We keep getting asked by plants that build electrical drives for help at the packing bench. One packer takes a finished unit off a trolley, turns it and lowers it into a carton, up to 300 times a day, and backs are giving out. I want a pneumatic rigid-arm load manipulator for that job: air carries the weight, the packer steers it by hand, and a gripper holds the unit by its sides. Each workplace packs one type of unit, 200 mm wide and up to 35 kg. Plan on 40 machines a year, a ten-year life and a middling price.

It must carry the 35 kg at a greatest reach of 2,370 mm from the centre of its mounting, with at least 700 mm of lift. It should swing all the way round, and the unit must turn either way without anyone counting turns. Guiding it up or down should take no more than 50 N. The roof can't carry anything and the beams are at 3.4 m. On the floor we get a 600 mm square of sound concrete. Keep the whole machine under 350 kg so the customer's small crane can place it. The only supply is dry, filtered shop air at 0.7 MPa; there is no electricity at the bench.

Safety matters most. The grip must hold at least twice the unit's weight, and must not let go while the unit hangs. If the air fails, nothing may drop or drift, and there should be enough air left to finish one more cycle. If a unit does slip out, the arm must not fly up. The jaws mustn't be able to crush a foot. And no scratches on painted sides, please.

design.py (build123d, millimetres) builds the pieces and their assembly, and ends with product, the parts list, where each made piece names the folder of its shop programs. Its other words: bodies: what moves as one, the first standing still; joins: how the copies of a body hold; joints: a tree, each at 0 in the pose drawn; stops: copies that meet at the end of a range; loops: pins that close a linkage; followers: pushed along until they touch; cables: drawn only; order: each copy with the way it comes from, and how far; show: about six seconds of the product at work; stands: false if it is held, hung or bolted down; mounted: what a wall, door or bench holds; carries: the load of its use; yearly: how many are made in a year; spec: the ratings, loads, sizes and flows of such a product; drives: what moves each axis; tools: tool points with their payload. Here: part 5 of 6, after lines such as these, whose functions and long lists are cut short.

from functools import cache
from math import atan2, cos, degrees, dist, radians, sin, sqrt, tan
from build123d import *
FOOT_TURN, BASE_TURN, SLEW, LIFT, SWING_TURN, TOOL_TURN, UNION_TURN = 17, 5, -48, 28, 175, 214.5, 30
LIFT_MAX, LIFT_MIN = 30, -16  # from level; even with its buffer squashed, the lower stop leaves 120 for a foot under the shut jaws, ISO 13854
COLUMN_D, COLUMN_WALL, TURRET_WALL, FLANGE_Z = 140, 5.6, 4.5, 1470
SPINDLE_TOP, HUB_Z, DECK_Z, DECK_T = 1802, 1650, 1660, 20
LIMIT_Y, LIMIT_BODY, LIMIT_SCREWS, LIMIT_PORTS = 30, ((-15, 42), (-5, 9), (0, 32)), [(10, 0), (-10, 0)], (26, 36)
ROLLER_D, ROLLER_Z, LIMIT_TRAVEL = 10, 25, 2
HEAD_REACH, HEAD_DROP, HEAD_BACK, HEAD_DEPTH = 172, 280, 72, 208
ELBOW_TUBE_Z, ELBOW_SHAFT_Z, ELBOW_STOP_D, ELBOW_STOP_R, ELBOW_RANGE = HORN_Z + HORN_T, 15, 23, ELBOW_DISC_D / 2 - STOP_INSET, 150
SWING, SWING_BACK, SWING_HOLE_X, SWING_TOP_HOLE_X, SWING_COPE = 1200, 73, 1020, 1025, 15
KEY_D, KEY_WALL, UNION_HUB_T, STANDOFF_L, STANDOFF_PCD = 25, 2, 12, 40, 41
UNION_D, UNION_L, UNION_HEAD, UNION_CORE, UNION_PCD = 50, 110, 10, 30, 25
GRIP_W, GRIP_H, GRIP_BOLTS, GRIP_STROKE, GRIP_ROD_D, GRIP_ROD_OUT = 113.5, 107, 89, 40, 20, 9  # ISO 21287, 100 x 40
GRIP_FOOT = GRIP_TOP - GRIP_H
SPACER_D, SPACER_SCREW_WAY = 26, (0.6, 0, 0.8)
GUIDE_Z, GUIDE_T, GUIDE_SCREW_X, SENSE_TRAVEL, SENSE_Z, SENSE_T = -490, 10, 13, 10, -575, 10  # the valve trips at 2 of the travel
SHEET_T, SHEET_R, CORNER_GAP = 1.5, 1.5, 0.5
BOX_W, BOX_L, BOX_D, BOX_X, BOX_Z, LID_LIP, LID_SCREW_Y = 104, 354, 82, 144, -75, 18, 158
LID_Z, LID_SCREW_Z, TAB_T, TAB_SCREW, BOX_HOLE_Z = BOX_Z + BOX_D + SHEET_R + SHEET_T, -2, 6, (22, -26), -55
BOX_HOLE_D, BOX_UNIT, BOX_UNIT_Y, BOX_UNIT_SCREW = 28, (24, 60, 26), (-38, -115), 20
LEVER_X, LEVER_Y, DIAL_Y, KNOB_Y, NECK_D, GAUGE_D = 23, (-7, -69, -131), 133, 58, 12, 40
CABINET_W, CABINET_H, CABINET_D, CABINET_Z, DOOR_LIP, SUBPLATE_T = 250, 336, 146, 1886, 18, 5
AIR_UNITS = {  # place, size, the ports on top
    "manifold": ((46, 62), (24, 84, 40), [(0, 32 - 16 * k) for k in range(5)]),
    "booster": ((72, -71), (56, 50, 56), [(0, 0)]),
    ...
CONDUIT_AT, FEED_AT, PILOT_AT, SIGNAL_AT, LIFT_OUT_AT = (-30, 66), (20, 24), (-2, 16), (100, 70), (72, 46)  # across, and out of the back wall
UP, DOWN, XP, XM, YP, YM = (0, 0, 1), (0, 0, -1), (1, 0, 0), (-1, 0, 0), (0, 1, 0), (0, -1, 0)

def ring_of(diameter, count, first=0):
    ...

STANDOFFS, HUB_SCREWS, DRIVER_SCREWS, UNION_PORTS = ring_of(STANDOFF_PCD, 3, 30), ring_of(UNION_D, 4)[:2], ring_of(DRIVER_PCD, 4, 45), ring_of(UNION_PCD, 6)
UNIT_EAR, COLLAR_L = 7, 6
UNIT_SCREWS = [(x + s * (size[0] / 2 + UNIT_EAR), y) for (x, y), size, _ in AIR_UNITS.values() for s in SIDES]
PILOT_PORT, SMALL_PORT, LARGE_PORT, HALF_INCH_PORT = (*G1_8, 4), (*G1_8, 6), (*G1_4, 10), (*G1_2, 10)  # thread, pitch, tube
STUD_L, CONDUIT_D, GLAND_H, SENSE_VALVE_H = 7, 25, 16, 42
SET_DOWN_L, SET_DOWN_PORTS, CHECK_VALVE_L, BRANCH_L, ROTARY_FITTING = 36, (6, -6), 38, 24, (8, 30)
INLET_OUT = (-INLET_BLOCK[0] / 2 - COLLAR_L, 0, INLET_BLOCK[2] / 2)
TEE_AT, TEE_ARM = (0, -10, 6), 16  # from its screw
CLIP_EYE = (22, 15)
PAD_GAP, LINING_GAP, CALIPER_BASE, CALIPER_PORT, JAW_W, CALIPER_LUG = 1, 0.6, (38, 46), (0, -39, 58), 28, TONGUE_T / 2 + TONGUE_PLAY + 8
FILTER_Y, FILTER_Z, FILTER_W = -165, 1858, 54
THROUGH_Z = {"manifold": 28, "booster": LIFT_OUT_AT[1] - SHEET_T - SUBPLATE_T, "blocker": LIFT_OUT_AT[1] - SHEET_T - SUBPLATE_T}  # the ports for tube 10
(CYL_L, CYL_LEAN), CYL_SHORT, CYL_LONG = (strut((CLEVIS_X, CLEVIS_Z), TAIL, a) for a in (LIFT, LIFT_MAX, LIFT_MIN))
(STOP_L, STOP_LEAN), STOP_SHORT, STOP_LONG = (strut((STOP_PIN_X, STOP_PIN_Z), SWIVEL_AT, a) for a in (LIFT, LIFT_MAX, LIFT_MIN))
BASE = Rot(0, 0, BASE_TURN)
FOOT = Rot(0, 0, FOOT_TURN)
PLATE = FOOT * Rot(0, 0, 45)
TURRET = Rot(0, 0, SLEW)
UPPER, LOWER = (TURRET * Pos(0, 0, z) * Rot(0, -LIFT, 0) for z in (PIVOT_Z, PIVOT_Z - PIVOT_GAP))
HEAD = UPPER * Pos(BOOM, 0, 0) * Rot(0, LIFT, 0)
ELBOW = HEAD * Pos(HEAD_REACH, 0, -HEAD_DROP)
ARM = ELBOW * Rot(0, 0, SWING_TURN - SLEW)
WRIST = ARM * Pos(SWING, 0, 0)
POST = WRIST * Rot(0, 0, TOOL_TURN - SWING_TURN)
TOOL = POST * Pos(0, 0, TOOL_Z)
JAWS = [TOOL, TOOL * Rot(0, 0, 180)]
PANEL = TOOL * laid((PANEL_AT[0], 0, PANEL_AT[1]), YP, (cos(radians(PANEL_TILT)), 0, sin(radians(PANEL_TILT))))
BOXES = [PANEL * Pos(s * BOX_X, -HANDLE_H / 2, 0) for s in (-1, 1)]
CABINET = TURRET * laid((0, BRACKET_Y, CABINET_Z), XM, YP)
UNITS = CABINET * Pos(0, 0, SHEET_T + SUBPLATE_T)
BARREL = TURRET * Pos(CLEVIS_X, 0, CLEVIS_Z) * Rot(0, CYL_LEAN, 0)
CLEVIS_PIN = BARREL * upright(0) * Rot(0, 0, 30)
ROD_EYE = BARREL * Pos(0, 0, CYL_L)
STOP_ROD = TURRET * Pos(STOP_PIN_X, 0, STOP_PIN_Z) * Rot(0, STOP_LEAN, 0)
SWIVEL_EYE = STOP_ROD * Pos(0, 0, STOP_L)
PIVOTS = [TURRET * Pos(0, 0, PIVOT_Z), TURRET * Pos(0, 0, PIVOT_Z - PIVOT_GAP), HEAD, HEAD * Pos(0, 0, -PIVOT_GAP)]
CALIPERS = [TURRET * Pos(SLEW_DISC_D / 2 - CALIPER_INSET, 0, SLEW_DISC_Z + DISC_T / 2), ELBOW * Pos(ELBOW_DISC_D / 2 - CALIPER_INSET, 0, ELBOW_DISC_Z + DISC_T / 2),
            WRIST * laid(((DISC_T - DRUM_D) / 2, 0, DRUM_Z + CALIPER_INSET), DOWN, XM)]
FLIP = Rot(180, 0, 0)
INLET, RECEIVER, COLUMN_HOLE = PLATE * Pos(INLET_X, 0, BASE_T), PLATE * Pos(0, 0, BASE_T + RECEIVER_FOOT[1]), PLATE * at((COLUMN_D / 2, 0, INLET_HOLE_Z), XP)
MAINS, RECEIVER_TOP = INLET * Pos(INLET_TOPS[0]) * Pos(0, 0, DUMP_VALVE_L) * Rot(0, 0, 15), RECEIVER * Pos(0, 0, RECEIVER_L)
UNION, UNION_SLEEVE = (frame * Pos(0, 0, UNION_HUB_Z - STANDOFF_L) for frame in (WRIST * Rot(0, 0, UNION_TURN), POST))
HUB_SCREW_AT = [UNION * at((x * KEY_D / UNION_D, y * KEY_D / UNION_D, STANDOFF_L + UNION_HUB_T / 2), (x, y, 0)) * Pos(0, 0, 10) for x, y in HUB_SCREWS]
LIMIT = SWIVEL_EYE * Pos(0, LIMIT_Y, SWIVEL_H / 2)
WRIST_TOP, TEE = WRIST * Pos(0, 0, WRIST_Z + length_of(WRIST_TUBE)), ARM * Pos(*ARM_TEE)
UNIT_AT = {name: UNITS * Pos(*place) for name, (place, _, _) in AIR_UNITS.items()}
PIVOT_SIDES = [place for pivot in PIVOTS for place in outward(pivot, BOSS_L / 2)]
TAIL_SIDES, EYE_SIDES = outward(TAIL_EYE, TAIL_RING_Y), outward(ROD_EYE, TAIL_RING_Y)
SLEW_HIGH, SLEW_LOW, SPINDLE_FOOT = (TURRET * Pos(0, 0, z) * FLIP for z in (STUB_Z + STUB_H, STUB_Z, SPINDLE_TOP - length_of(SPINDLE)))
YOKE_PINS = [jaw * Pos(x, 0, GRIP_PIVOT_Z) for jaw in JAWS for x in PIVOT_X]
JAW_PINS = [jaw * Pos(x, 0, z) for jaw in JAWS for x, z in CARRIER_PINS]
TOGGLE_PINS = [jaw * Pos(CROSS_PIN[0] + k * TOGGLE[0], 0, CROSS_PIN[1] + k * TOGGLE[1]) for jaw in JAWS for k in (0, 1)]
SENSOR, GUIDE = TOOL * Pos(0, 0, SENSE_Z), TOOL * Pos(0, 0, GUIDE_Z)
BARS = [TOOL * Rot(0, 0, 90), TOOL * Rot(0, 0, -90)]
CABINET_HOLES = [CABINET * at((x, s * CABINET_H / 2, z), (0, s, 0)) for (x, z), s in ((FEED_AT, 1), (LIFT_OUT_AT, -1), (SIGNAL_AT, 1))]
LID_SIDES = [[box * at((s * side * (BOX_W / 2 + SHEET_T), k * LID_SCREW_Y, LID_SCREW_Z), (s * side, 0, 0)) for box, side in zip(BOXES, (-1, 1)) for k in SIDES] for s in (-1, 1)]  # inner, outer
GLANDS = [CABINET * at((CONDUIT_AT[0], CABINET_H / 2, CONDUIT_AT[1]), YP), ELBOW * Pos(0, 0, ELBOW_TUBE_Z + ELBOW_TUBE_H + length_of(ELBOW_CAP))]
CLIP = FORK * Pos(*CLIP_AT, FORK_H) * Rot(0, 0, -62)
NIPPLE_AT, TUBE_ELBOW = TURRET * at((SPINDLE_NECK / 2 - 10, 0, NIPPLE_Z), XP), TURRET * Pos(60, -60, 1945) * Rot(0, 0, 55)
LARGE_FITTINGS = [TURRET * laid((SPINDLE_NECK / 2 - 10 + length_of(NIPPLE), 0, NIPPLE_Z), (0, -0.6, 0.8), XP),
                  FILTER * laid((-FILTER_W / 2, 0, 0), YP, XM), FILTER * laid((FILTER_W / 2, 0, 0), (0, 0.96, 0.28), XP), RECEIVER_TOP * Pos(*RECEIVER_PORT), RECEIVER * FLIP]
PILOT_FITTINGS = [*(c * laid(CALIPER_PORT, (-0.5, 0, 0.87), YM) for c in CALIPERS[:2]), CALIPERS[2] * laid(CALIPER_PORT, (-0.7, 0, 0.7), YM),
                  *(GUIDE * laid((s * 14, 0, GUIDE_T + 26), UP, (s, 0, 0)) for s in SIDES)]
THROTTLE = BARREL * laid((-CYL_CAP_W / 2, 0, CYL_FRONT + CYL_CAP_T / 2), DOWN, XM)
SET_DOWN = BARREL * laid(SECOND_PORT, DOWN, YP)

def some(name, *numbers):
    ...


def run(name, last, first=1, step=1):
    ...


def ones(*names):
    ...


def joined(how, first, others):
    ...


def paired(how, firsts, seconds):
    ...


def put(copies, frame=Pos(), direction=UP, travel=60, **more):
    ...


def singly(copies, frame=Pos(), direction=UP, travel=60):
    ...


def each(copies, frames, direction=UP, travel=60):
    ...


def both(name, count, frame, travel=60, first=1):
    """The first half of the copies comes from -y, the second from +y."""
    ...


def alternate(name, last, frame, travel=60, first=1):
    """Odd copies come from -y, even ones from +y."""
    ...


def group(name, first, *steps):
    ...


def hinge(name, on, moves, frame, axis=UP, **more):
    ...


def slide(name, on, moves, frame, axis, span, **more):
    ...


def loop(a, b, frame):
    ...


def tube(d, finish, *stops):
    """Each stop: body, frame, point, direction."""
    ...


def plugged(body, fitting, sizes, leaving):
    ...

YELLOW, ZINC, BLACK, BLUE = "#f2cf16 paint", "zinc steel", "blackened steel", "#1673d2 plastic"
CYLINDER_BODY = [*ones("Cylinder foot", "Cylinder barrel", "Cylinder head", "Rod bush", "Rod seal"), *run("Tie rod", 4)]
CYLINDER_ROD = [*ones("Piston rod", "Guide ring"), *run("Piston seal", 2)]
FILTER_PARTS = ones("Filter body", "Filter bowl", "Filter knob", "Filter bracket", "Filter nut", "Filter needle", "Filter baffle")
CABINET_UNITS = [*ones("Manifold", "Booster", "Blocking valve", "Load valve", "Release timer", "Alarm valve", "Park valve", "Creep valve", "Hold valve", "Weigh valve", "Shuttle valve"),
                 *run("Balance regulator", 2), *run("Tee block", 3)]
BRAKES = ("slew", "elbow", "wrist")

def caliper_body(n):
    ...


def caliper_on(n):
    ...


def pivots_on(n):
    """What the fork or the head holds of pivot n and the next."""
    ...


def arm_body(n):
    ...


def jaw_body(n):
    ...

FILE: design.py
bodies = {
    "column": ["Base plate-1"],
    "turret": [*ones("Deck", "Turret tube", "Lower hub", "Spindle", "Spindle plug", "Spindle fitting", "Slew cone", "Taper cone", "Tab washer", "Lock nut",
                     "Crown", "Cylinder lug", "Slew tongue", "Nipple", "Fork foot", "Tube elbow",
                     "Slew cover", "Fork top", "Stop lug", "Cabinet", "Subplate", "Door", "Conduit gland", "Gland nut", "Conduit clip", "Clip screw"), *CABINET_UNITS, *run("Cover screw", 2),
               *run("Bracket", 2), *run("Crown screw", 4), *run("Block screw", 4), *run("Fork cheek", 2), *run("Fork tie", 2), *run("Cheek screw", 6), *run("Cheek dowel", 4), *run("Tie screw", 8),
               *run("Top screw", 6), *pivots_on(1), *caliper_on(1), *FILTER_PARTS, *run("Filter screw", 2), *run("Cabinet screw", 4),
               *run("Unit screw", len(UNIT_SCREWS)), *run("Door screw", 4), *run("Large elbow", 3), *run("Cabinet grommet", 3), "Pilot grommet-1"],
    "upper arm": [*arm_body(1), *run("Tail plate", 2), *run("Tail outer ring", 2), *run("Retainer", 2), *run("Retainer screw", 8)],
    "lower arm": arm_body(2),
    "barrel": [*CYLINDER_BODY, *ones("Clevis pin", "Rupture valve", "Speed valve", "Set down valve", "Breather"), *run("Cross pin", 2)],
    "piston": [*CYLINDER_ROD, *ones("Rod nut", "Rod block", "Tail pin"), *(c for name in ("Tail inner ring", "Tail spacer", "Tail washer", "Tail screw") for c in run(name, 2))],
    "stop rod": [*ones("Stop clevis", "Stop bolt", "Stop bolt nut", "Stop rod", "Stop rod nut", "Collar nut"), *run("Stop collar", 4)],
    "swivel": [*ones("Swivel", "Limit valve"), *run("Boom buffer", 2), *run("Buffer washer", 2), *run("Trunnion", 2), *run("Trunnion screw", 2), *run("Limit screw", 2)],
    "limit roller": ["Limit roller-1"],
    "head": [*ones("Head back", "Head tie", "Elbow tube", "Elbow tongue", "Elbow seal", "Elbow cap"), *run("Head cheek", 2), *run("Head plate", 2), *run("Stop horn", 2), *run("Cap screw", 4),
             "Elbow cup-1", "Taper cup-2", "Conduit gland-2", *pivots_on(3), *caliper_on(2)],
    "swing arm": [*ones("Elbow shaft", "Elbow flange", "Elbow disc", "Swing arm", "Swing end", "Arm flange", "Wrist tube", "Wrist tongue", "Wrist seal",
                        "Wrist cap", "Wrist grommet", "Arm grommet", "Arm tee", "Tee screw", "Union key", "Union core", "Elbow stop", "Elbow stop screw", "Buffer post", "Elbow buffer"),
                  "Union hub-1", *run("Standoff", 3), *run("Hub screw", 3), *some("Set screw", 5, 6),
                  "Elbow cone-1", "Taper cone-2", "Tab washer-2", "Lock nut-2", *run("Elbow disc screw", 6), *run("Elbow disc dowel", 6), *run("Arm washer", 6), *run("Arm rib", 4),
                  *run("Arm screw", 6), *run("Arm jack", 4), *run("Arm jack nut", 4), *run("Wrist cup", 2), *run("Wrist cap screw", 3), *caliper_on(3)],
    "tool": [*ones("Wrist shaft", "Wrist washer", "Wrist nut", "Drum", "Post", "Grip plate", "Grip cylinder", "Yoke top", "Guide plate", "Guide bush", "Sense valve",
                   "Slider", "End stop", "Panel foot", "Panel post", "Clamp seat", "Clamp cap", "Left lid", "Right lid", "Indicator bezel", "Indicator lens", "Selector bezel",
                   "Selector knob", "Pressure knob", "Grip regulator", "Gauge", "Gauge dial", "Gauge nut", "Indicator body", "Grip valve", "Box manifold", "Handle plug",
                   "Union housing", "Union driver", "Neck flange", "Lock valve", "Load relay", "Latching valve", "Grip check valve", "Small elbow"),
             "Index plunger-3", "Plunger knob-3", *some("Pilot elbow", 4, 5),
             *(c for name, count in {"Wrist cone": 2, "Drum screw": 6, "Driver screw": 4, "Post flange": 2, "Post rib": 12, "Tool bolt": 4, "Tool stud": 2, "Tool nut": 8, "Neck leg": 3, "Grip screw": 8,
                                     "Yoke": 2, "Yoke rib": 4, "Grip pin": 4, "Pin washer": 8, "Yoke screw": 8, "Guide screw": 4, "Valve screw": 2, "Bar screw": 2, "Bar dowel": 2,
                                     "Slider screw": 4, "Foot screw": 4, "Clamp screw": 4, "Handle": 2, "Handle tab": 4, "Box": 2, "Clinch nut": 8, "Tab screw": 8,
                                     "Grommet": 2, "Lid screw": 4, "Lid bolt": 4, "Thumb lever": 5, "Push valve": 5, "Box screw": 8, "Bush screw": 2, "Locating bar": 2}.items() for c in run(name, count))],
    "grip rod": ones("Grip rod", "Crosshead", "Crosshead screw"),
    **{f"toggle {n}": [*some("Toggle", 2 * n - 1, 2 * n), *some("Toggle pin", 2 * n - 1, 2 * n), *run("Toggle clip", 4 * n, 4 * n - 3)] for n in (1, 2)},
    **{f"link {n}": [f"Link-{n}", f"Yoke bush-{2 * n - 1}", f"Carrier bush-{2 * n - 1}"] for n in (1, 2)},
    **{f"lever {n}": [f"Lever-{n}", f"Yoke bush-{2 * n}", f"Carrier bush-{2 * n}"] for n in (1, 2)},
    **{f"jaw {n}": jaw_body(n) for n in (1, 2)},
    "sensor": [*ones("Sense pin", "Puck", "Puck insert", "Sense fork", "Sense plate", "Sense boss"), *run("Sense screw", 2), *run("Sense fork screw", 2)],
    "valve stem": ["Sense valve stem-1"],
    **{f"{axis} pad": [f"Caliper pad-{n}"] for n, axis in enumerate(BRAKES, 1)},
}

# The frame's welds are MIG fillets; the handle and the blades are TIG welded and dressed. The column's seams run all round, and their toes are ground at the gussets' ends.
joins = [
    *joined("weld", "Base plate-1", ["Column-1", *run("Gusset", 4)]), *joined("weld", "Column-1", ["Column flange-1", *run("Gusset", 4), *run("Column rib", 4)]),
    *joined("weld", "Column flange-1", run("Column rib", 4)), ["Column-1", "Column grommet-1", "snap"],
    *joined("glue", "Receiver-1", [*run("Receiver foot", 3), *run("Receiver band", 2)]), *joined("press", "Column-1", run("Receiver band", 2)),
    *joined("weld", "Stub flange-1", ["Stub tube-1", *run("Stub rib", 4)]), *joined("weld", "Stub tube-1", ["Stub collar-1", *run("Stub rib", 4)]), ["Lower hub-1", "Spindle-1", "weld"],
    *joined("weld", "Deck-1", ones("Lower hub", "Turret tube", "Cylinder lug", "Slew tongue")), *joined("weld", "Turret tube-1", [*ones("Crown", "Cylinder lug"), *run("Bracket", 2)]),
    ["Fork foot-1", "Stop lug-1", "weld"],
    *joined("weld", "Boom arm-1", [*some("Boss", 1, 3), *run("Tail plate", 2)]), *joined("weld", "Boom arm-2", some("Boss", 2, 4)), *joined("weld", "Boss-1", run("Tail plate", 2)),
    *(j for cheek in run("Head cheek", 2) for j in joined("weld", cheek, [*run("Head plate", 2), *ones("Head back", "Head tie")])),
    *joined("weld", "Elbow tube-1", [*run("Head plate", 2), *run("Stop horn", 2), "Elbow tongue-1"]), ["Elbow shaft-1", "Elbow flange-1", "weld"],
    *paired("weld", some("Head cheek", 2, 1), run("Stop horn", 2)), ["Buffer post-1", "Elbow buffer-1", "glue"], *joined("glue", "Swivel-1", run("Boom buffer", 2)),
    *paired("glue", run("Boom buffer", 2), run("Buffer washer", 2)),
    *joined("weld", "Swing arm-1", [*ones("Swing end", "Arm flange", "Wrist tube", "Wrist tongue"), *run("Arm rib", 4)]), *joined("weld", "Arm flange-1", run("Arm rib", 4)),
    ["Wrist tube-1", "Wrist tongue-1", "weld"], ["Wrist cap-1", "Union key-1", "weld"],
    *joined("weld", "Post-1", [*run("Post flange", 2), *run("Post rib", 12)]), *joined("weld", "Post flange-1", run("Post rib", 6)), *joined("weld", "Post flange-2", run("Post rib", 12, 7)),
    *joined("weld", "Neck flange-1", run("Neck leg", 3)), *joined("weld", "Grip plate-1", run("Neck leg", 3)),

    *joined("weld", "Yoke top-1", [*run("Yoke", 2), *run("Yoke rib", 4)]), *joined("weld", "Yoke-1", some("Yoke rib", 1, 2)), *joined("weld", "Yoke-2", some("Yoke rib", 3, 4)),
    *(j for n in (1, 2) for j in joined("weld", f"Blade-{n}", [f"Doubler-{n}", f"Blade rib-{n}", f"Blade toe-{n}"])),
    *(j for n in (1, 2) for j in joined("glue", f"Blade-{n}", [*some("Pad", 2 * n - 1, 2 * n), *some("Trim", 2 * n - 1, 2 * n)])),
    *joined("weld", "Panel post-1", ones("Panel foot", "Clamp seat")), ["Handle-1", "Handle-2", "weld"], *joined("weld", "Handle plug-1", run("Handle", 2)),
    *paired("weld", some("Handle", 1, 1, 2, 2), run("Handle tab", 4)),
    *joined("clamp", "Clamp cap-1", run("Handle", 2)),
    *joined("press", "Spindle-1", ["Slew cone-1", "Taper cone-1"]), *joined("press", "Stub tube-1", ones("Slew cup", "Taper cup")), ["Stub collar-1", "Slew seal-1", "press"],
    *joined("press", "Elbow shaft-1", ["Elbow cone-1", "Taper cone-2", *run("Elbow disc dowel", 6)]), *joined("press", "Elbow tube-1", ["Elbow cup-1", "Taper cup-2", "Elbow seal-1"]),
    *joined("press", "Wrist shaft-1", run("Wrist cone", 2)), *joined("press", "Wrist tube-1", [*run("Wrist cup", 2), "Wrist seal-1"]),
    *paired("press", some("Pivot shaft", 1, 1, 2, 2, 3, 3, 4, 4), run("Pivot inner ring", 8)),
    *paired("snap", run("Pivot housing", 4), run("Bore circlip", 4)), *paired("snap", some("Pivot shaft", 1, 1, 2, 2, 3, 3, 4, 4), run("Shaft circlip", 8)),
    *paired("press", run("Tail plate", 2), run("Tail outer ring", 2)),
    *joined("press", "Fork foot-1", run("Cheek dowel", 4)), *paired("press", run("Yoke", 2), run("Bar dowel", 2)),
    *joined("press", "Clevis pin-1", run("Cross pin", 2)), *paired("snap", some("Toggle pin", 1, 1, 2, 2, 3, 3, 4, 4), run("Toggle clip", 8)),
    *(j for n in (1, 2) for j in joined("press", f"Link-{n}", bodies[f"link {n}"][1:]) + joined("press", f"Lever-{n}", bodies[f"lever {n}"][1:])),
    ["Puck-1", "Puck insert-1", "press"],  # knurled, and set with heat
    *joined("press", "Box-1", run("Clinch nut", 4)), *joined("press", "Box-2", run("Clinch nut", 8, 5)), *paired("snap", run("Box", 2), run("Grommet", 2)),
    *joined("snap", "Cabinet-1", [*run("Cabinet grommet", 3), "Pilot grommet-1"]), ["Swing arm-1", "Arm grommet-1", "snap"], ["Union key-1", "Wrist grommet-1", "press"],
]

ELBOW_NOW = SWING_TURN - SLEW - 360
BOOM_RANGE = [LIFT_MIN - LIFT, LIFT_MAX - LIFT]
# Thumb levers, knobs, plungers and the end stop's slider move, but are drawn fast in one setting
joints = [
    hinge("slew", "column", "turret", Pos(0, 0, HUB_Z), holds_by="hand"),
    hinge("boom", "turret", "upper arm", PIVOTS[0], YM, range=BOOM_RANGE),
    hinge("lower pivot", "turret", "lower arm", PIVOTS[1], YM),
    hinge("head pivot", "upper arm", "head", HEAD, YM),
    hinge("cylinder pivot", "turret", "barrel", BARREL, YP),
    slide("lift stroke", "barrel", "piston", BARREL, UP, (CYL_SHORT[0] - CYL_L, CYL_LONG[0] - CYL_L)),
    hinge("stop rod pivot", "turret", "stop rod", STOP_ROD, YP),
    slide("stop travel", "stop rod", "swivel", SWIVEL_EYE, UP, (STOP_SHORT[0] - STOP_L, STOP_LONG[0] - STOP_L)),
    slide("limit valve", "swivel", "limit roller", LIMIT * Pos(0, 0, ROLLER_Z), YP, (0, LIMIT_TRAVEL + 1)),
    hinge("elbow", "head", "swing arm", ELBOW, range=[-ELBOW_RANGE - ELBOW_NOW, ELBOW_RANGE - ELBOW_NOW], holds_by="hand"),
    hinge("wrist", "swing arm", "tool", WRIST, holds_by="hand"),
    slide("grip", "tool", "grip rod", TOOL * Pos(0, 0, GRIP_FOOT), DOWN, (0, GRIP_STROKE)),
    *(hinge(f"toggle pivot {n}", "grip rod", f"toggle {n}", TOGGLE_PINS[2 * n - 2], YP) for n in (1, 2)),
    *(j for n in (1, 2) for j in (hinge(f"lever pivot {n}", "tool", f"lever {n}", YOKE_PINS[2 * n - 1], YP), hinge(f"link pivot {n}", "tool", f"link {n}", YOKE_PINS[2 * n - 2], YP),
                                  hinge(f"jaw pivot {n}", f"lever {n}", f"jaw {n}", JAW_PINS[3 * n - 2], YP))),
    slide("part sensor", "tool", "sensor", GUIDE, UP, (0, SENSE_TRAVEL), holds_by="load"),
    slide("sense valve", "tool", "valve stem", GUIDE, UP, (0, SENSE_TRAVEL)),
    *(slide(f"{axis} brake", on, f"{axis} pad", frame, DOWN, (0, PAD_GAP)) for axis, on, frame in zip(BRAKES, ("turret", "head", "swing arm"), CALIPERS)),
]
loops = [loop("lower arm", "head", PIVOTS[3]), loop("piston", "upper arm", ROD_EYE), loop("swivel", "upper arm", SWIVEL_EYE),
         *(loop(f"toggle {n}", f"lever {n}", TOGGLE_PINS[2 * n - 1]) for n in (1, 2)),
         *(loop(f"link {n}", f"jaw {n}", JAW_PINS[3 * n - 3]) for n in (1, 2))]


def radial(name, count, frame, first=1):
    return [put(f"{name}-{first + k}", frame * Rot(0, 0, k * 360 / count), XP, 80) for k in range(count)]


def bearing(name, n, frame, direction, travel=80):
    return put([f"{name} cone-{n}", f"{name} cup-{n}"], frame, direction, travel)


def pivot_steps(n):
    """A shaft through its boss, then the locating and the floating housing, each with its bearing."""
    steps = [put(f"Pivot shaft-{n}", TURRET, YM, 200)]
    for k, name in ((2 * n - 1, "Pivot housing"), (2 * n, "Floating housing")):
        side = PIVOT_SIDES[k - 1]
        steps += [group(f"housing {k}", f"{name}-{n}", put([f"Pivot outer ring-{k}", f"Pivot inner ring-{k}"], side, UP, 30), *[put(f"Bore circlip-{n}", side, UP, 10)] * (k % 2)),
                  put(f"@housing {k}", side, UP, 40), put(run("Housing screw", 6 * k, 6 * k - 5), side, UP, 30), put(f"Shaft circlip-{k}", side, UP, 15)]
    return steps


def caliper_steps(n):
    frame = CALIPERS[n - 1]
    return [put([*caliper_body(n), f"Caliper pad-{n}"], frame, XP, 130), put(f"Caliper bolt-{n}", frame, YM, 40), put(f"Caliper nut-{n}", frame, YP, 20), put(f"Pilot elbow-{n}", frame, YM, 20)]


def jaw_steps(n):
    jaw, k = JAWS[n - 1], 2 * n
    return [group(f"carrier {n}", f"Carrier plate-{k - 1}", put(some("Socket bar", k - 1, k), jaw, YP, 20), put(f"Carrier spacer-{n}", jaw, YP, 20), put(f"Carrier plate-{k}", jaw, YP, 20),
                  *both("Socket screw", 8, jaw, 30, 8 * n - 7)),
            put(f"@carrier {n}", jaw, DOWN, 80), *alternate("Carrier cheek", k, jaw, 20, k - 1), put(run("Grip pin", 3 * n + 4, 3 * n + 2), jaw, YM, 80),
            *alternate("Carrier washer", 6 * n, jaw, 10, 6 * n - 5), *alternate("Carrier screw", 6 * n, jaw, 25, 6 * n - 5),
            put(f"Spacer nut-{n}", jaw, SPACER_SCREW_WAY, 10), put(f"Spacer bolt-{n}", jaw, SPACER_SCREW_WAY, 30),
            group(f"blade {n}", f"Blade-{n}", put(f"Doubler-{n}", jaw, XM, 20), put(f"Blade rib-{n}", jaw, XP, 20), put(f"Blade toe-{n}", jaw, DOWN, 20),
                  put(f"Trim-{k - 1}", jaw, XP, 20), put(f"Trim-{k}", jaw, XP, 20), put(f"Pad-{k - 1}", jaw, XM, 20), put(f"Pad-{k}", jaw, XP, 20)),
            put(f"@blade {n}", jaw, DOWN, 100), put([f"Index plunger-{n}", f"Plunger knob-{n}"], TOOL, YP, 30)]


def box_steps(n, operators, valves, units):
    frame = BOXES[n - 1]
    return [group(f"lid {n}", ("Left lid-1", "Right lid-1")[n - 1], put(operators, PANEL, UP, 40), put(valves, PANEL, DOWN, 30)),
            group(f"box {n}", f"Box-{n}", put(some("Clinch nut", 4 * n - 3, 4 * n - 2), frame, YM, 10), put(some("Clinch nut", 4 * n - 1, 4 * n), frame, YP, 10),
                  put(units, frame, UP, 90), put(run("Box screw", 4 * n, 4 * n - 3), frame, DOWN, 15))]


order = [
    group("column", "Base plate-1", put("Column-1"), put("Column flange-1"), *radial("Gusset", 4, FOOT), *radial("Column rib", 4, BASE)),
    {"put": ["@column"]},
    put(run("Anchor stud", 8)), put(run("Anchor washer", 8)), put(run("Anchor nut", 8)), put(run("Base jack nut", 8)), put(run("Base jack", 8)),
    # The receiver gets its elbows and tubes on the bench; a cord draws the lower tube through the column's wall as it goes down.
    group("receiver", "Receiver-1", put("Large elbow-4", travel=15), put("Large elbow-5", direction=DOWN, travel=15), put("Receiver band-1", direction=DOWN, travel=100),
          put("Receiver band-2", travel=100), put(run("Receiver foot", 3), direction=DOWN, travel=20)),
    put("@receiver", travel=FLANGE_Z), put("Column grommet-1", PLATE, XP, 15), put("Inlet block-1"), put(run("Inlet screw", 2)),
    *singly(ones("Dump valve", "Inlet valve", "Safety valve", "Column gauge"), travel=15), put("Drain cock-1", PLATE, YM, 15),
    group("spindle", "Spindle-1", put("Lower hub-1", travel=170)),
    group("turret", "Deck-1", put("@spindle", direction=DOWN, travel=160), put("Turret tube-1", travel=140), put("Crown-1"), put("Cylinder lug-1", TURRET, XM),
          put("Bracket-1", TURRET, YP), put("Bracket-2", TURRET, YM), put("Slew tongue-1", TURRET, DOWN), put("Nipple-1", TURRET, XP, 70), put("Spindle plug-1", travel=370)),
    # The cones go on warm, apart from their cups
    group("stub", "Stub flange-1", put("Stub tube-1"), put("Stub collar-1"), *radial("Stub rib", 4, BASE), *singly(run("Flange jack nut", 4), travel=20), *singly(run("Flange jack", 4), travel=50),
          bearing("Slew", 1, Pos(), UP), put("Slew seal-1"), put("Slew disc-1"), put(run("Slew disc screw", 8)), put("@turret", travel=190),
          bearing("Taper", 1, Pos(), DOWN), put("Tab washer-1", direction=DOWN), put("Lock nut-1", direction=DOWN), put(ones("Spindle fitting", "Spindle swivel"), direction=DOWN)),
    put("@stub"), *singly(run("Flange bolt", 8), direction=DOWN, travel=70), *singly(run("Flange nut", 8), travel=30),
    group("fork", "Fork foot-1", put("Stop lug-1", TURRET, XM), *both("Cheek dowel", 4, TURRET, 20), put("Slew cover-1"), put(run("Cover screw", 2)),
          put(run("Fork tie", 2)), *alternate("Fork cheek", 2, TURRET, 30), *both("Cheek screw", 6, TURRET, 30),
          *both("Tie screw", 8, TURRET, 30), put("Fork top-1"), *both("Top screw", 6, TURRET, 30)),
    put("@fork"), *singly(run("Crown screw", 4) + run("Block screw", 4), direction=DOWN, travel=40),
    group("lower arm", "Boom arm-2", put(some("Boss", 2, 4), TURRET, YM, 140)),
    put("@lower arm", LOWER, XP, 200), *pivot_steps(2), put("Set screw-2", LOWER, XM, 15),
    group("upper arm", "Boom arm-1", put(some("Boss", 1, 3), TURRET, YM, 140), *alternate("Tail plate", 2, TURRET, 40),
          *(put([f"Tail outer ring-{n}", f"Tail inner ring-{n}"], TAIL_SIDES[n - 1], UP, 20) for n in (1, 2)), *alternate("Retainer", 2, TURRET, 10), *both("Retainer screw", 8, TURRET, 20)),
    put("@upper arm", UPPER, XP, 450), *pivot_steps(1), put("Set screw-1", UPPER, XM, 15),
    group("elbow shaft", "Elbow shaft-1", put("Elbow flange-1", direction=DOWN), put("Elbow disc-1", travel=200), put(run("Elbow disc screw", 6)), put(run("Elbow disc dowel", 6)),
          put("Buffer post-1"), put("Elbow buffer-1"), put("Elbow stop-1", ARM, XM, 30), put("Elbow stop screw-1", direction=DOWN, travel=30)),
    group("head", "Elbow tube-1", put(run("Stop horn", 2), direction=DOWN), put("Head plate-1", travel=140), put("Head plate-2"), put("Elbow tongue-1", HEAD, XP), put("Head back-1", HEAD, XM), put("Head cheek-1", HEAD, YM),
          put("Head tie-1", HEAD, YP), put("Head cheek-2", HEAD, YP),
          bearing("Elbow", 1, Pos(), DOWN), put("Elbow seal-1", direction=DOWN), put("@elbow shaft", direction=DOWN, travel=180),
          bearing("Taper", 2, Pos(), UP), put("Tab washer-2"), put("Lock nut-2"), put("Elbow cap-1"), put(run("Cap screw", 4)), put("Conduit gland-2")),
    put("@head", UPPER, XP, 200), *pivot_steps(3), *pivot_steps(4), put("Set screw-3", UPPER, XP, 15), put("Set screw-4", LOWER, XP, 15),
    group("lift cylinder", CYLINDER_BODY + CYLINDER_ROD, put("Rod nut-1", BARREL, UP, 70), put("Rod block-1", BARREL),
          put("Rupture valve-1", BARREL, XM, 30), put(ones("Speed valve", "Breather"), BARREL, XM, 20), put("Set down valve-1", BARREL, YP, 20)),
    put("@lift cylinder", TURRET, XM, 200), put("Clevis pin-1", TURRET, YM, 110), *singly(run("Cross pin", 2), CLEVIS_PIN, XM, 40),
    put(run("Tail spacer", 2), TURRET, XM, 80), put("Tail pin-1", TURRET, YM, 110),
    *alternate("Tail washer", 2, TURRET, 10), *alternate("Tail screw", 2, TURRET, 30),
    group("swivel", "Swivel-1", put("Boom buffer-1", STOP_ROD, DOWN, 20), put("Boom buffer-2", STOP_ROD, UP, 20),
          put("Buffer washer-1", STOP_ROD, DOWN, 20), put("Buffer washer-2", STOP_ROD, UP, 20),
          put(ones("Limit valve", "Limit roller"), STOP_ROD, UP, 20), put(run("Limit screw", 2), STOP_ROD, UP, 45)),
    group("stop rod", "Stop rod-1", put("Stop collar-1", STOP_ROD, DOWN, 170), put("Stop collar-2", STOP_ROD, DOWN, 150), put("Stop rod nut-1", STOP_ROD, DOWN, 50),
          put("Stop clevis-1", STOP_ROD, DOWN, 40), put("@swivel", STOP_ROD, UP, 310), put("Stop collar-3", STOP_ROD, UP, 100), put("Collar nut-1", STOP_ROD, UP, 80),
          put("Stop collar-4", STOP_ROD, UP, 80)),
    put("@stop rod", STOP_ROD, UP, 300), put("Stop bolt-1", TURRET, YM, 45), put("Stop bolt nut-1", TURRET, YP, 25), *alternate("Trunnion", 2, TURRET, 20), *alternate("Trunnion screw", 2, TURRET, 40),
    group("wrist shaft", "Wrist shaft-1", put("Drum-1", travel=200)),
    # The seven tubes are plugged into the core on the bench and fed up through the key; the lower seven are plugged in before the post goes on.
    group("union", ones("Union housing", "Union core"), put(run("Standoff", 3), travel=15), put("Union hub-1"), put(run("Hub screw", 3), travel=25),
          put("Union driver-1", direction=DOWN, travel=20), put(run("Driver screw", 4), direction=DOWN, travel=20)),
    group("wrist cap", "Wrist cap-1", put("Union key-1", direction=DOWN)),
    group("swing arm", "Swing arm-1", put("Wrist tube-1", ARM, XP, 80), put("Swing end-1", ARM, XM), put("Arm flange-1"), put(some("Arm rib", 1, 2), ARM, YP), put(some("Arm rib", 3, 4), ARM, YM),
          put("Wrist tongue-1", direction=DOWN), bearing("Wrist", 1, Pos(), DOWN), put("Wrist seal-1", direction=DOWN), put("@wrist shaft", direction=DOWN, travel=145),
          bearing("Wrist", 2, Pos(), UP), put("Wrist washer-1"), put("Wrist nut-1"), put("@wrist cap", travel=200), put(run("Wrist cap screw", 3)), put(ones("Wrist grommet", "Arm grommet"), travel=15),
          put("@union", direction=DOWN, travel=30), *each(some("Set screw", 5, 6), HUB_SCREW_AT, UP, 15), put("Arm tee-1"), put("Tee screw-1")),
    put("@swing arm", direction=DOWN, travel=40), put(run("Arm washer", 6), direction=DOWN, travel=10), put(run("Arm screw", 6), direction=DOWN, travel=30),
    put(run("Arm jack nut", 4), direction=DOWN, travel=20), put(run("Arm jack", 4), direction=DOWN, travel=35),
    group("post", "Post-1", put("Post flange-1"), put("Post flange-2", direction=DOWN), *radial("Post rib", 6, POST * FLIP), *radial("Post rib", 6, POST, 7)),
    put("@post", direction=DOWN, travel=210), *singly(run("Drum screw", 6), direction=DOWN, travel=100),
    *(group(f"{name.lower()} {n}", f"{name}-{n}", put(bodies[f"{name.lower()} {n}"][1:], TOOL, YP, 50)) for name in ("Link", "Lever") for n in (1, 2)),
    *(group(f"toggle {n}", f"Toggle-{k}", put(some("Toggle pin", 2 * n - 1, 2 * n), TOOL, YP, 20)) for n, k in ((1, 1), (2, 4))),
    group("linkage", "Crosshead-1", put(["@toggle 1", "@toggle 2"], TOOL, YM, 50), put(["@lever 1", "@lever 2"], TOOL, YP, 50), put(some("Toggle", 2, 3), TOOL, YP, 30),
          put(run("Toggle clip", 8), direction=DOWN, travel=15)),
    group("sensor", "Guide plate-1", put("Guide bush-1", direction=DOWN), put(run("Bush screw", 2)), put("Sense pin-1", travel=90),
          group("puck", "Puck-1", put("Puck insert-1")), put("@puck", direction=DOWN),
          group("sense plate", "Sense plate-1", put("Sense fork-1"), put(run("Sense fork screw", 2), direction=DOWN)), put("@sense plate", direction=DOWN),
          put("Sense boss-1", direction=DOWN), put(run("Sense screw", 2), direction=DOWN), put(ones("Sense valve", "Sense valve stem")), put(run("Valve screw", 2)), put("Pilot elbow-4", TOOL, XP, 20), put("Pilot elbow-5", TOOL, XM, 20)),
    group("neck", "Grip plate-1", put(run("Neck leg", 3)), put("Neck flange-1")),
    group("panel post", "Panel foot-1", put("Panel post-1"), put("Clamp seat-1", TOOL, XP)),
    *box_steps(1, [*some("Thumb lever", 1, 2), *ones("Indicator bezel", "Indicator lens", "Selector bezel", "Selector knob")], [*run("Push valve", 2), *ones("Latching valve", "Indicator body")],
               ones("Grip valve", "Lock valve")),
    *box_steps(2, [*run("Thumb lever", 5, 3), *ones("Pressure knob", "Gauge", "Gauge dial")], [*run("Push valve", 5, 3), *ones("Grip regulator", "Gauge nut")], ones("Box manifold", "Load relay")),
    group("panel", "Handle-1", put("Handle plug-1", PANEL, XP), put("Handle-2", PANEL, XP), put(run("Handle tab", 4), PANEL, DOWN), put(["@box 1", "@box 2"], PANEL, UP, 110),
          put(run("Grommet", 2), PANEL, YP, 15), put(some("Tab screw", 1, 2, 5, 6), PANEL, YP, 20), put(some("Tab screw", 3, 4, 7, 8), PANEL, YM, 20)),
    group("gripper", "Yoke top-1", put(run("Yoke", 2), direction=DOWN), put(run("Yoke rib", 4), direction=DOWN), put(ones("Grip cylinder", "Grip rod")),
          put(run("Grip screw", 8, 5), direction=DOWN, travel=35), put("@neck"), put(run("Grip screw", 4), travel=32), put(ones("Grip check valve", "Small elbow"), TOOL, XP, 20),
          put("@linkage", direction=DOWN, travel=400), put("Crosshead screw-1", direction=DOWN, travel=80), put(["@link 1", "@link 2"], direction=DOWN, travel=260),
          put(run("Grip pin", 4), TOOL, YM, 80), *(s for n in (1, 2) for name in ("Pin washer", "Yoke screw") for s in alternate(name, 4 * n, JAWS[n - 1], 25, 4 * n - 3)),
          put("@sensor", direction=DOWN, travel=130), *both("Guide screw", 4, TOOL, 25), *each(run("Bar dowel", 2), BARS, XP, 20), *each(run("Locating bar", 2), BARS, XP, 30),
          *each(run("Bar screw", 2), BARS, XP, 25),
          group("end stop", "Slider-1", put("End stop-1", direction=DOWN), put(run("Slider screw", 4), direction=DOWN)), put("@end stop", TOOL, YM, 100),
          put(["Index plunger-3", "Plunger knob-3"], travel=30), *jaw_steps(1), *jaw_steps(2),
          put("@panel post"), put(run("Foot screw", 4)), put("@panel", TOOL, XP, 200), put("Clamp cap-1", TOOL, XP, 30), put(run("Clamp screw", 4), TOOL, XP)),
    put("@gripper", direction=DOWN, travel=30), *singly(run("Tool bolt", 4), travel=40), *singly(run("Tool stud", 2), travel=70), *singly(run("Tool nut", 4), direction=DOWN, travel=18),
    *singly(run("Tool nut", 6, 5), direction=DOWN, travel=35), *singly(run("Tool nut", 8, 7), travel=35),
    *(step for n in (1, 2, 3) for step in caliper_steps(n)),
    put(FILTER_PARTS, TURRET, YM), put(run("Filter screw", 2), TURRET, YM, 15), *each(run("Large elbow", 3), LARGE_FITTINGS, UP, 15),
    put("Cabinet-1", CABINET), *each(run("Cabinet grommet", 3), CABINET_HOLES, UP, 12), put("Pilot grommet-1", travel=12),
    put("Subplate-1", CABINET, UP, 160), put(run("Cabinet screw", 4), CABINET, UP, 160), put("Conduit gland-1", travel=15), put("Gland nut-1", direction=DOWN, travel=15),
    put(CABINET_UNITS, CABINET, UP, 160), put(run("Unit screw", len(UNIT_SCREWS)), CABINET, UP, 160),
    put("Door-1", CABINET), put(some("Door screw", 1, 2), CABINET, XP, 15), put(some("Door screw", 3, 4), CABINET, XM, 15), put("Conduit clip-1"), put("Clip screw-1"),
    put("Tube elbow-1", TURRET, YM, 30),
    # The lids go on when the tubes are in; a spanner reaches their outer screws from the front.
    put(["@lid 1", "@lid 2"], PANEL, UP, 80), *each(run("Lid screw", 4), LID_SIDES[0], UP, 12), *each(run("Lid bolt", 4), LID_SIDES[1], UP, 12),
]

# Air is the only supply: no motors
#   Mains, 0.7 MPa, 550 l/min, dried and filtered to 40 micron: check valve, dump valve, inlet block (with safety valve, gauge and drain), receiver,
#     rotary fitting, spindle, filter-regulator (0.65 MPa), manifold; all tube 10. The yellow tube 8 feeds the box manifold through the wrist's union.
#   Run line: box manifold, lock valve, red selector. It feeds all five levers, lifts the wrist's brake and pilots the park valve, which lifts the other two
#     and opens the blocking valve through the hold valve. Without it (selector at stop, a tube off or kinked, no supply) the springs put all brakes on,
#     the lift is shut in, and the levers are dead. The grip valve and the load valve are detented, so jaws and balance stay as they were.
#     The alarm valve shows the red indicator under 0.62 MPa. The lock valve falls back under 0.55, and stays so until the selector is turned to stop and back.
#     The receiver holds 19 l of free air between 0.7 and 0.55 MPa, and one cycle takes 18. The blocking valve's override lets the boom down for service.
#   Lift cylinder, rod side: booster, blocking valve, speed valve, rupture valve; tube 10. The load valve gives the booster the empty regulator's
#     pressure (0.385 MPa) or the loaded one's (0.51 MPa with 35 kg, 0.6 at most). A lever changes it over only once the cylinder has come to that pressure.
#   Grip cylinder: grip regulator (0.25 MPa), grip valve, tubes 6. Grip takes both upper levers, in series. The check valve in the closing port
#     keeps the jaws shut if any tube or the mains fail; only pressure in the opening port, or its button, opens it.
#     Less the pins' friction, each pad presses with 820 N; at a friction of 0.5 they hold 2.4 times the 343 N of the part (EN 13155 asks for 2).
#   Raise line: the middle lever, through the load relay, which the sense valve opens if a part is there and gripped with 0.21 MPa. Lower line: both lower levers.
#     While either is on, the hold valve shuts the blocking valve, and the creep valve joins the cylinder to the loaded or the empty regulator through its
#     throttle: the boom moves at 0.1 m/s, 0.2 at the peak. Letting go brings the former balance back.
#   Taking up: the weigh valve passes the raise line to the load valve above 0.49 MPa in the cylinder, which a light carton doesn't give in mid-air.
#   Release: the set down valve passes the lower line under 0.41 MPa, which a hanging part of 7 kg or more doesn't give. The boom's lower stop would,
#     so the limit valve cuts the line over the last 50 of the way down. After the release timer's second it opens the jaws and, by the shuttle valve, sets empty.
#   A part lost from shut jaws: the sense valve sets empty by the shuttle valve within 0.2 s. The speed valve, 2.5 dm3/(s bar) both ways, and the breather,
#     like a 4 mm hole, hold the arm's rise to 0.6 m/s at the peak and 420 in all; without that signal the peak would be 0.8 m/s.
#   If the lift tube comes off, the rupture valve in the port shuts at 650 l/min, and the boom sinks at 0.14 m/s on its bleed.
#   From the cabinet to the elbow, the yellow tube and seven tubes 4 lie in the conduit, and aren't drawn there
TUBE_YELLOW = "#f2d21a plastic"
# The cabinet's tubes 4, from port to port and from a port to the conduit, with the height of their arch
PILOTS = [("manifold", 1, "empty", 0, 86), ("manifold", 2, "loaded", 0, 88), ("manifold", 3, "alarm", 0, 68), ("manifold", 4, "park", 0, 66),
          ("empty", 1, "load", 4, 106), ("loaded", 1, "load", 3, 108), ("empty", 2, "creep", 4, 100), ("loaded", 2, "creep", 3, 96),
          ("load", 0, "booster", 0, 92), ("creep", 0, "blocker", 1, 78), ("blocker", 2, "weigh", 0, 92), ("weigh", 1, "load", 1, 74),
          ("timer", 2, "shuttle", 1, 60), ("shuttle", 2, "load", 2, 60), ("park", 2, "brakes", 0, 68), ("brakes", 1, "hold", 3, 112), ("hold", 0, "blocker", 0, 78),
          ("raise", 1, "hold", 1, 68), ("raise", 2, "creep", 1, 64), ("raise", 3, "weigh", 2, 64), ("lower", 2, "hold", 2, 78), ("lower", 3, "creep", 2, 74)]
SIGNALS = [("raise", 0, 58), ("brakes", 2, 58), ("alarm", 1, 132), ("shuttle", 0, 84), ("timer", 1, 68), ("lower", 1, 52), ("park", 1, 84)]
SIGNAL_RISE = (36, 36)
YELLOW_WAY, ARM_WAYS = (5, 0), [ring_of(14, 10)[k] for k in (2, 3, 4, 6, 7, 8)]  # where the tubes lie in the elbow's shaft and the wrist's cap


def fixed(body, frame, *stops):
    return [(body, frame, point, direction) for point, direction in stops]


def back(stops):
    return [(body, frame, point, tuple(-v for v in direction)) for body, frame, point, direction in reversed(stops)]


def unit_port(name, k=0):
    (x, y), (_, _, height), ports = AIR_UNITS[name]
    return (x + ports[k][0], y + ports[k][1], height + COLLAR_L)


def through(name, side):
    """Where tube 10 meets a unit; the air runs down the cabinet."""
    return ("turret", UNIT_AT[name], (0, side * (AIR_UNITS[name][1][1] / 2 + COLLAR_L), THROUGH_Z[name]), YM)


def hop(a, b, height):
    """A pilot tube between two ports in the cabinet."""
    return tube(4, BLUE, *fixed("turret", UNITS, (a, UP), (((a[0] + b[0]) / 2, (a[1] + b[1]) / 2, height), (b[0] - a[0], b[1] - a[1], 0)), (b, DOWN)))


def to_conduit(start, x, z, height, d=4, finish=BLUE):
    end = (CONDUIT_AT[0] + x, CABINET_H / 2 - 8, CONDUIT_AT[1] + z)
    middle = (0.3 * start[0] + 0.7 * end[0], 0.65 * start[1] + 0.35 * (end[1] - 60), height)
    return tube(d, finish, *fixed("turret", UNITS, (start, UP), (middle, (end[0] - start[0], end[1] - start[1], 0))), ("turret", CABINET, end, YP))


def along_arm(x, y):
    """From the conduit down the elbow shaft, along the swing arm and out of its top."""
    return [("head", GLANDS[1] * Rot(0, 0, SWING_TURN - SLEW), (x, y, 0), DOWN),
            *fixed("swing arm", ARM, ((x, y, ELBOW_SHAFT_Z), DOWN), ((x, y, -8), DOWN), ((42, 2 * y, x - 50), XP), ((SWING_TOP_HOLE_X - 85, 2 * y, x - 50), XP),
                   ((SWING_TOP_HOLE_X - 1.2 * x, 1.2 * y, -1.5), (0.6, 0, 0.8)))]


def to_union(x, y, arch, port):
    """Over the arch into the wrist, and down the union's key to a port of its core."""
    return [*fixed("swing arm", WRIST, ((-55, 1.4 * y, arch), XP), ((x, y, 24), DOWN)),
            *fixed("swing arm", UNION, ((0.6 * port[0], 0.6 * port[1], STANDOFF_L if any(port) else 150), DOWN), ((*port, COLLAR_L), DOWN))]


def down_post(port, side=0):
    """From a port of the union's housing down the post, and out of the neck toward one box."""
    x, y = (0.7 * v for v in port)
    return [("tool", UNION_SLEEVE, (*port, -UNION_L - COLLAR_L), DOWN),
            *fixed("tool", TOOL, ((x, y, -8), DOWN), ((36, y, x - 40), XP), *[((112 + x, side * 70 + y, x - 46), (0.6, side, -0.15))] * abs(side))]


def to_signal_hole(k, port):
    """From a port out of the cabinet's top."""
    (x, z), y = SIGNAL_AT, CABINET_H / 2
    side, height = 2.2 - 4.4 * k, z - SHEET_T - SUBPLATE_T
    return [*fixed("turret", UNITS, (port, UP), (((port[0] + x) / 2, (port[1] + y) / 2 - 20, height + SIGNAL_RISE[k]), (x - port[0], y - port[1], 0))),
            *fixed("turret", CABINET, *(((x + side, y + v, z), YP) for v in (-8, 6)))]


def to_limit(k):
    """Round a bow that leaves slack for the tail's rise, to one port of the limit valve."""
    return [("turret", TURRET, (-96 + 12 * k, 140, 2310), YM), ("swivel", LIMIT, (LIMIT_PORTS[k], 42, -150), YM), ("swivel", LIMIT, (LIMIT_PORTS[k], 0, -105), UP),
            ("swivel", LIMIT, (LIMIT_PORTS[k], 0, -COLLAR_L), UP)]


def tee_port(direction):
    return ("swing arm", TEE, tuple(p + TEE_ARM * w for p, w in zip(TEE_AT, direction)), direction)


LEFT, RIGHT = -1, 1
GRIP_Y, LOAD_Y, RELEASE_Y = LEVER_Y
VALVE_Z, PORT_Y = LID_Z - SHEET_T - 36, 8  # the two ports under a panel valve
(UPPER_Y, LOWER_Y), UNIT_SIDE, UNIT_TOP = BOX_UNIT_Y, BOX_UNIT[0] / 2, BOX_Z + SHEET_T + BOX_UNIT[2]  # the two units on a box's floor
UNIT_END = UPPER_Y + BOX_UNIT[1] / 2
WAYS, WIDE_WAYS = ring_of(18.4, 8, 22.5), ring_of(7.2, 3, 90)  # where tubes 4 and 6 lie in a box's grommet


def in_box(side, *stops):
    """x runs toward the box's levers."""
    return [("tool", BOXES[side > 0], (side * p[0], *p[1:]), (side * w[0], *w[1:])) for p, w in stops]


def into_box(side, place, *stops):
    return in_box(side, *(((place[0], BOX_L / 2 + y, BOX_HOLE_Z + place[1]), YM) for y in (8, -8)), *stops)


def to_grip_lever(side):
    return into_box(side, WAYS[0], ((LEVER_X, GRIP_Y + 40, -56), YM), ((LEVER_X, GRIP_Y + PORT_Y, VALVE_Z), UP))


def round_to_release_lever(side):
    return into_box(side, WAYS[4], ((-45, 90, -62), YM), ((-45, RELEASE_Y + 6, -62), YM), ((-8, RELEASE_Y - 30, -60), XP), ((LEVER_X, RELEASE_Y - PORT_Y, VALVE_Z), UP))


def to_unit_side(side, x, y):
    return into_box(side, WAYS[5], ((x, 90, -70), YM), ((x, y + 22, -70), YM), ((-UNIT_SIDE, y, -68), XP))


def to_unit_top(side, place, x, y):
    """Past the knob's valve, and down onto a unit."""
    return into_box(side, place, ((22 + x, KNOB_Y + 6, -44 + x), YM), ((x, GRIP_Y + 16, -32 + x), (0, -1, 0.15)), ((x, y + 22, -24 + x), YM), ((x, y, UNIT_TOP), DOWN))


def unit_to_lever(side, start, end, z=-64):
    s = 1 if end > start else -1
    return in_box(side, ((UNIT_SIDE, start, z), XP), ((32, start + 18 * s, z + 8), (0, s, 0.5)), ((LEVER_X, end, VALVE_Z), UP))


def lock_to_selector(k):
    """One of the three tubes from the lock valve's top to the side of the selector's valve."""
    y, z = LOWER_Y + 20 - 20 * k, -21 + 10 * k
    return in_box(LEFT, ((-6, y, UNIT_TOP), UP), ((-34, y + 50, z), YP), ((-34, KNOB_Y - 24, z), YP), ((-10, KNOB_Y, z), XP))


def across(d, z, right, left):
    """From the right box to the left one, behind the panel post."""
    return tube(d, BLUE, *back(right), ("tool", TOOL, (140, 0, z - 72), YM), *left)


def down_yoke(x, y):
    return fixed("tool", TOOL, ((x + 10, y, -202), (-0.45, -0.2, -0.9)), ((x / 2, 28, -278), (0, -0.8, -0.6)), ((1.4 * x, 4, -345), DOWN))

supply_tubes = [
    tube(10, BLUE, *fixed("column", Pos(), ((-520, 630, 5), (0.8, -0.58, 0)), ((-110, 392, 5), (0.9, -0.43, 0)), ((30, 320, 26), (0.75, -0.6, 0.25))),
         *fixed("column", PLATE, ((240, 72, 62), (-0.75, -0.4, 0.5))), plugged("column", MAINS, LARGE_PORT, False)),
    tube(10, BLUE, ("column", INLET, INLET_OUT, XM), *fixed("column", COLUMN_HOLE, ((0, 0, 3), DOWN), ((0, 0, -9), DOWN)), plugged("column", LARGE_FITTINGS[4], LARGE_PORT, False)),
    tube(10, BLUE, plugged("column", LARGE_FITTINGS[3], LARGE_PORT, True),
         *fixed("column", RECEIVER_TOP, ((40, 4, 18), (0, 1, 0.15)), ((0, 42, 30), (-1, 0, 0.25)), ((-40, 2, 50), (0, -1, 0.45)), ((-16, -22, 90), (0.55, 0.2, 0.8))),
         ("column", SPINDLE_FOOT, (0, 0, sum(ROTARY_FITTING)), DOWN)),
    tube(10, BLUE, plugged("turret", LARGE_FITTINGS[0], LARGE_PORT, True), *fixed("turret", TURRET, ((72, -78, 1850), (-0.85, -0.45, 0.25)), ((2, -81, FILTER_Z), XM)),
         plugged("turret", LARGE_FITTINGS[1], LARGE_PORT, False)),
    tube(10, BLUE, plugged("turret", LARGE_FITTINGS[2], LARGE_PORT, True),
         *fixed("turret", TURRET, ((88, -77, 1908), (0.45, 0.65, 0.6)), ((96, -4, 2010), (-0.2, 0.55, 0.8)), ((42, 76, 2104), (-0.65, 0.72, 0.15))),
         *fixed("turret", CABINET_HOLES[0], ((0, 0, 4), DOWN), ((0, 0, -5), DOWN)), through("manifold", 1)),
    tube(10, BLUE, through("manifold", -1), through("booster", 1)), tube(10, BLUE, through("booster", -1), through("blocker", 1)),
    tube(10, BLUE, through("blocker", -1), ("turret", CABINET_HOLES[1], (0, 0, 4), UP),
         *fixed("turret", TURRET, ((-104, 164, 1626), (-0.6, -0.2, -0.75)), ((-190, 120, 1598), (-0.85, -0.45, 0.2)), ((-296, 74, 1696), (-0.42, -0.2, 1)), ((-332, 48, 1880), (-0.05, -0.18, 1))),
         plugged("barrel", THROTTLE, HALF_INCH_PORT, False)),
]
cabinet_tubes = [
    *(hop(unit_port(a, i), unit_port(b, k), height) for a, i, b, k, height in PILOTS),
    to_conduit(unit_port("manifold"), 0, 0, 100, 8, TUBE_YELLOW), *(to_conduit(unit_port(name, k), *place, height) for (name, k, height), place in zip(SIGNALS, ring_of(16, 7))),
    tube(4, BLUE, *to_signal_hole(0, unit_port("lower")), ("turret", TURRET, (-165, 190, 2130), (-1, -0.15, 0.45)), ("barrel", SET_DOWN, (SET_DOWN_PORTS[0], 0, SET_DOWN_L), DOWN)),
    tube(4, BLUE, *to_signal_hole(1, unit_port("timer")), *to_limit(1)), tube(4, BLUE, ("barrel", SET_DOWN, (SET_DOWN_PORTS[1], 0, SET_DOWN_L), UP), *to_limit(0)),
]
brake_tubes = [
    tube(4, BLUE, *fixed("turret", UNITS, (unit_port("brakes", 3), UP), ((34, 126, 46), XM)), *fixed("turret", CABINET, *(((PILOT_AT[0], CABINET_H / 2 + y, PILOT_AT[1]), YP) for y in (-6, 4))),
         *fixed("turret", TURRET, ((28, 116, 2082), (0.7, -0.7, 0)), ((66, 70, 2016), (0.35, -0.5, -0.8)), ((84, 4, 1960), (-0.05, -1, -0.35))), ("turret", TUBE_ELBOW, (TEE_ARM, 0, 0), XM)),
    tube(4, BLUE, ("turret", TUBE_ELBOW, (0, 0, -TEE_ARM), DOWN), ("turret", TURRET, (80, -62, 1820), (0.35, 0, -1)), plugged("turret", PILOT_FITTINGS[0], PILOT_PORT, False)),
    tube(4, BLUE, *fixed("head", HEAD, ((HEAD_REACH - 2, -3, -38), (1, -0.2, -0.3)), ((HEAD_REACH + 80, -38, -80), (0.7, -0.4, -0.6))),
         plugged("head", PILOT_FITTINGS[1], PILOT_PORT, False)),  # out of the conduit's slit
    tube(4, BLUE, *along_arm(*ARM_WAYS[2]), *back([tee_port(XM)])),
    tube(4, BLUE, tee_port(UP), *fixed("swing arm", WRIST, ((-174, 44, 52), (-0.8, 0.6, 0)), ((-210, 66, -5), (0.1, 0.1, -1))), plugged("swing arm", PILOT_FITTINGS[2], PILOT_PORT, False)),
    tube(4, BLUE, tee_port(XP), *to_union(*ARM_WAYS[2], 38, UNION_PORTS[2])),
    tube(4, BLUE, *down_post(UNION_PORTS[2], RIGHT), *to_unit_top(RIGHT, WAYS[6], -8, UPPER_Y)),
]
conduit = tube(CONDUIT_D, "black plastic", ("turret", GLANDS[0], (0, 0, 0), UP), ("turret", GLANDS[0], (0, 0, GLAND_H + 10), UP),
               *fixed("turret", TURRET, ((-10, 140, 2240), (-0.15, -0.1, 1)), ((-6, 144, 2510), (0, 0.05, 1)), ((12, 78, 2627), (0.4, -0.85, 0.25))),
               ("turret", CLIP, (-12, *CLIP_EYE), XP), ("turret", CLIP, (12, *CLIP_EYE), XP),
               *fixed("upper arm", UPPER, ((200, -76, 48), (0.85, -0.2, -0.55)), ((450, -114, -52), (1, -0.08, -0.18)), ((720, -104, -16), (1, 0.18, 0.36))),
               *fixed("head", HEAD, ((-112, -58, -6), (0.72, 0.14, 0.68)), ((0, -54, 44), (1, 0, 0.1)), ((104, -28, 28), (0.9, 0.36, -0.3))),
               ("head", GLANDS[1], (0, 0, GLAND_H), DOWN), ("head", GLANDS[1], (0, 0, 0), DOWN))
arm_tubes = [  # supply; lost part, raise, alarm, release, lower
    tube(8, TUBE_YELLOW, *along_arm(*YELLOW_WAY), *to_union(*YELLOW_WAY, 72, (0, 0))),
    *(tube(4, BLUE, *along_arm(*ARM_WAYS[k]), *to_union(*ARM_WAYS[k], arch, UNION_PORTS[k])) for k, arch in ((0, 46), (1, 42), (3, 38), (4, 42), (5, 46))),
]
post_tubes = [  # the same six
    tube(8, TUBE_YELLOW, *down_post((0, 0), RIGHT), *into_box(RIGHT, (0, -3), ((0, UNIT_END, BOX_HOLE_Z - 6.5), YM))),
    tube(4, BLUE, *down_post(UNION_PORTS[0]), ("tool", TOOL, (96, 30, -76), (0.1, 0.6, -0.8)), *down_yoke(0, 78), ("tool", GUIDE, (0, 0, GUIDE_T + SENSE_VALVE_H + COLLAR_L), DOWN)),
    tube(4, BLUE, *down_post(UNION_PORTS[1], RIGHT), *to_unit_top(RIGHT, WAYS[7], 5, LOWER_Y)),
    tube(4, BLUE, *down_post(UNION_PORTS[3], LEFT), *into_box(LEFT, WAYS[2], ((0, DIAL_Y, VALVE_Z), UP))),
    tube(4, BLUE, *down_post(UNION_PORTS[4], LEFT), *to_unit_top(LEFT, WAYS[1], 5, UPPER_Y)),
    tube(4, BLUE, *down_post(UNION_PORTS[5], LEFT), *into_box(LEFT, WAYS[7], ((44, 90, -66), YM), ((44, RELEASE_Y + 60, -62), YM), ((LEVER_X, RELEASE_Y + PORT_Y, VALVE_Z), UP))),
]
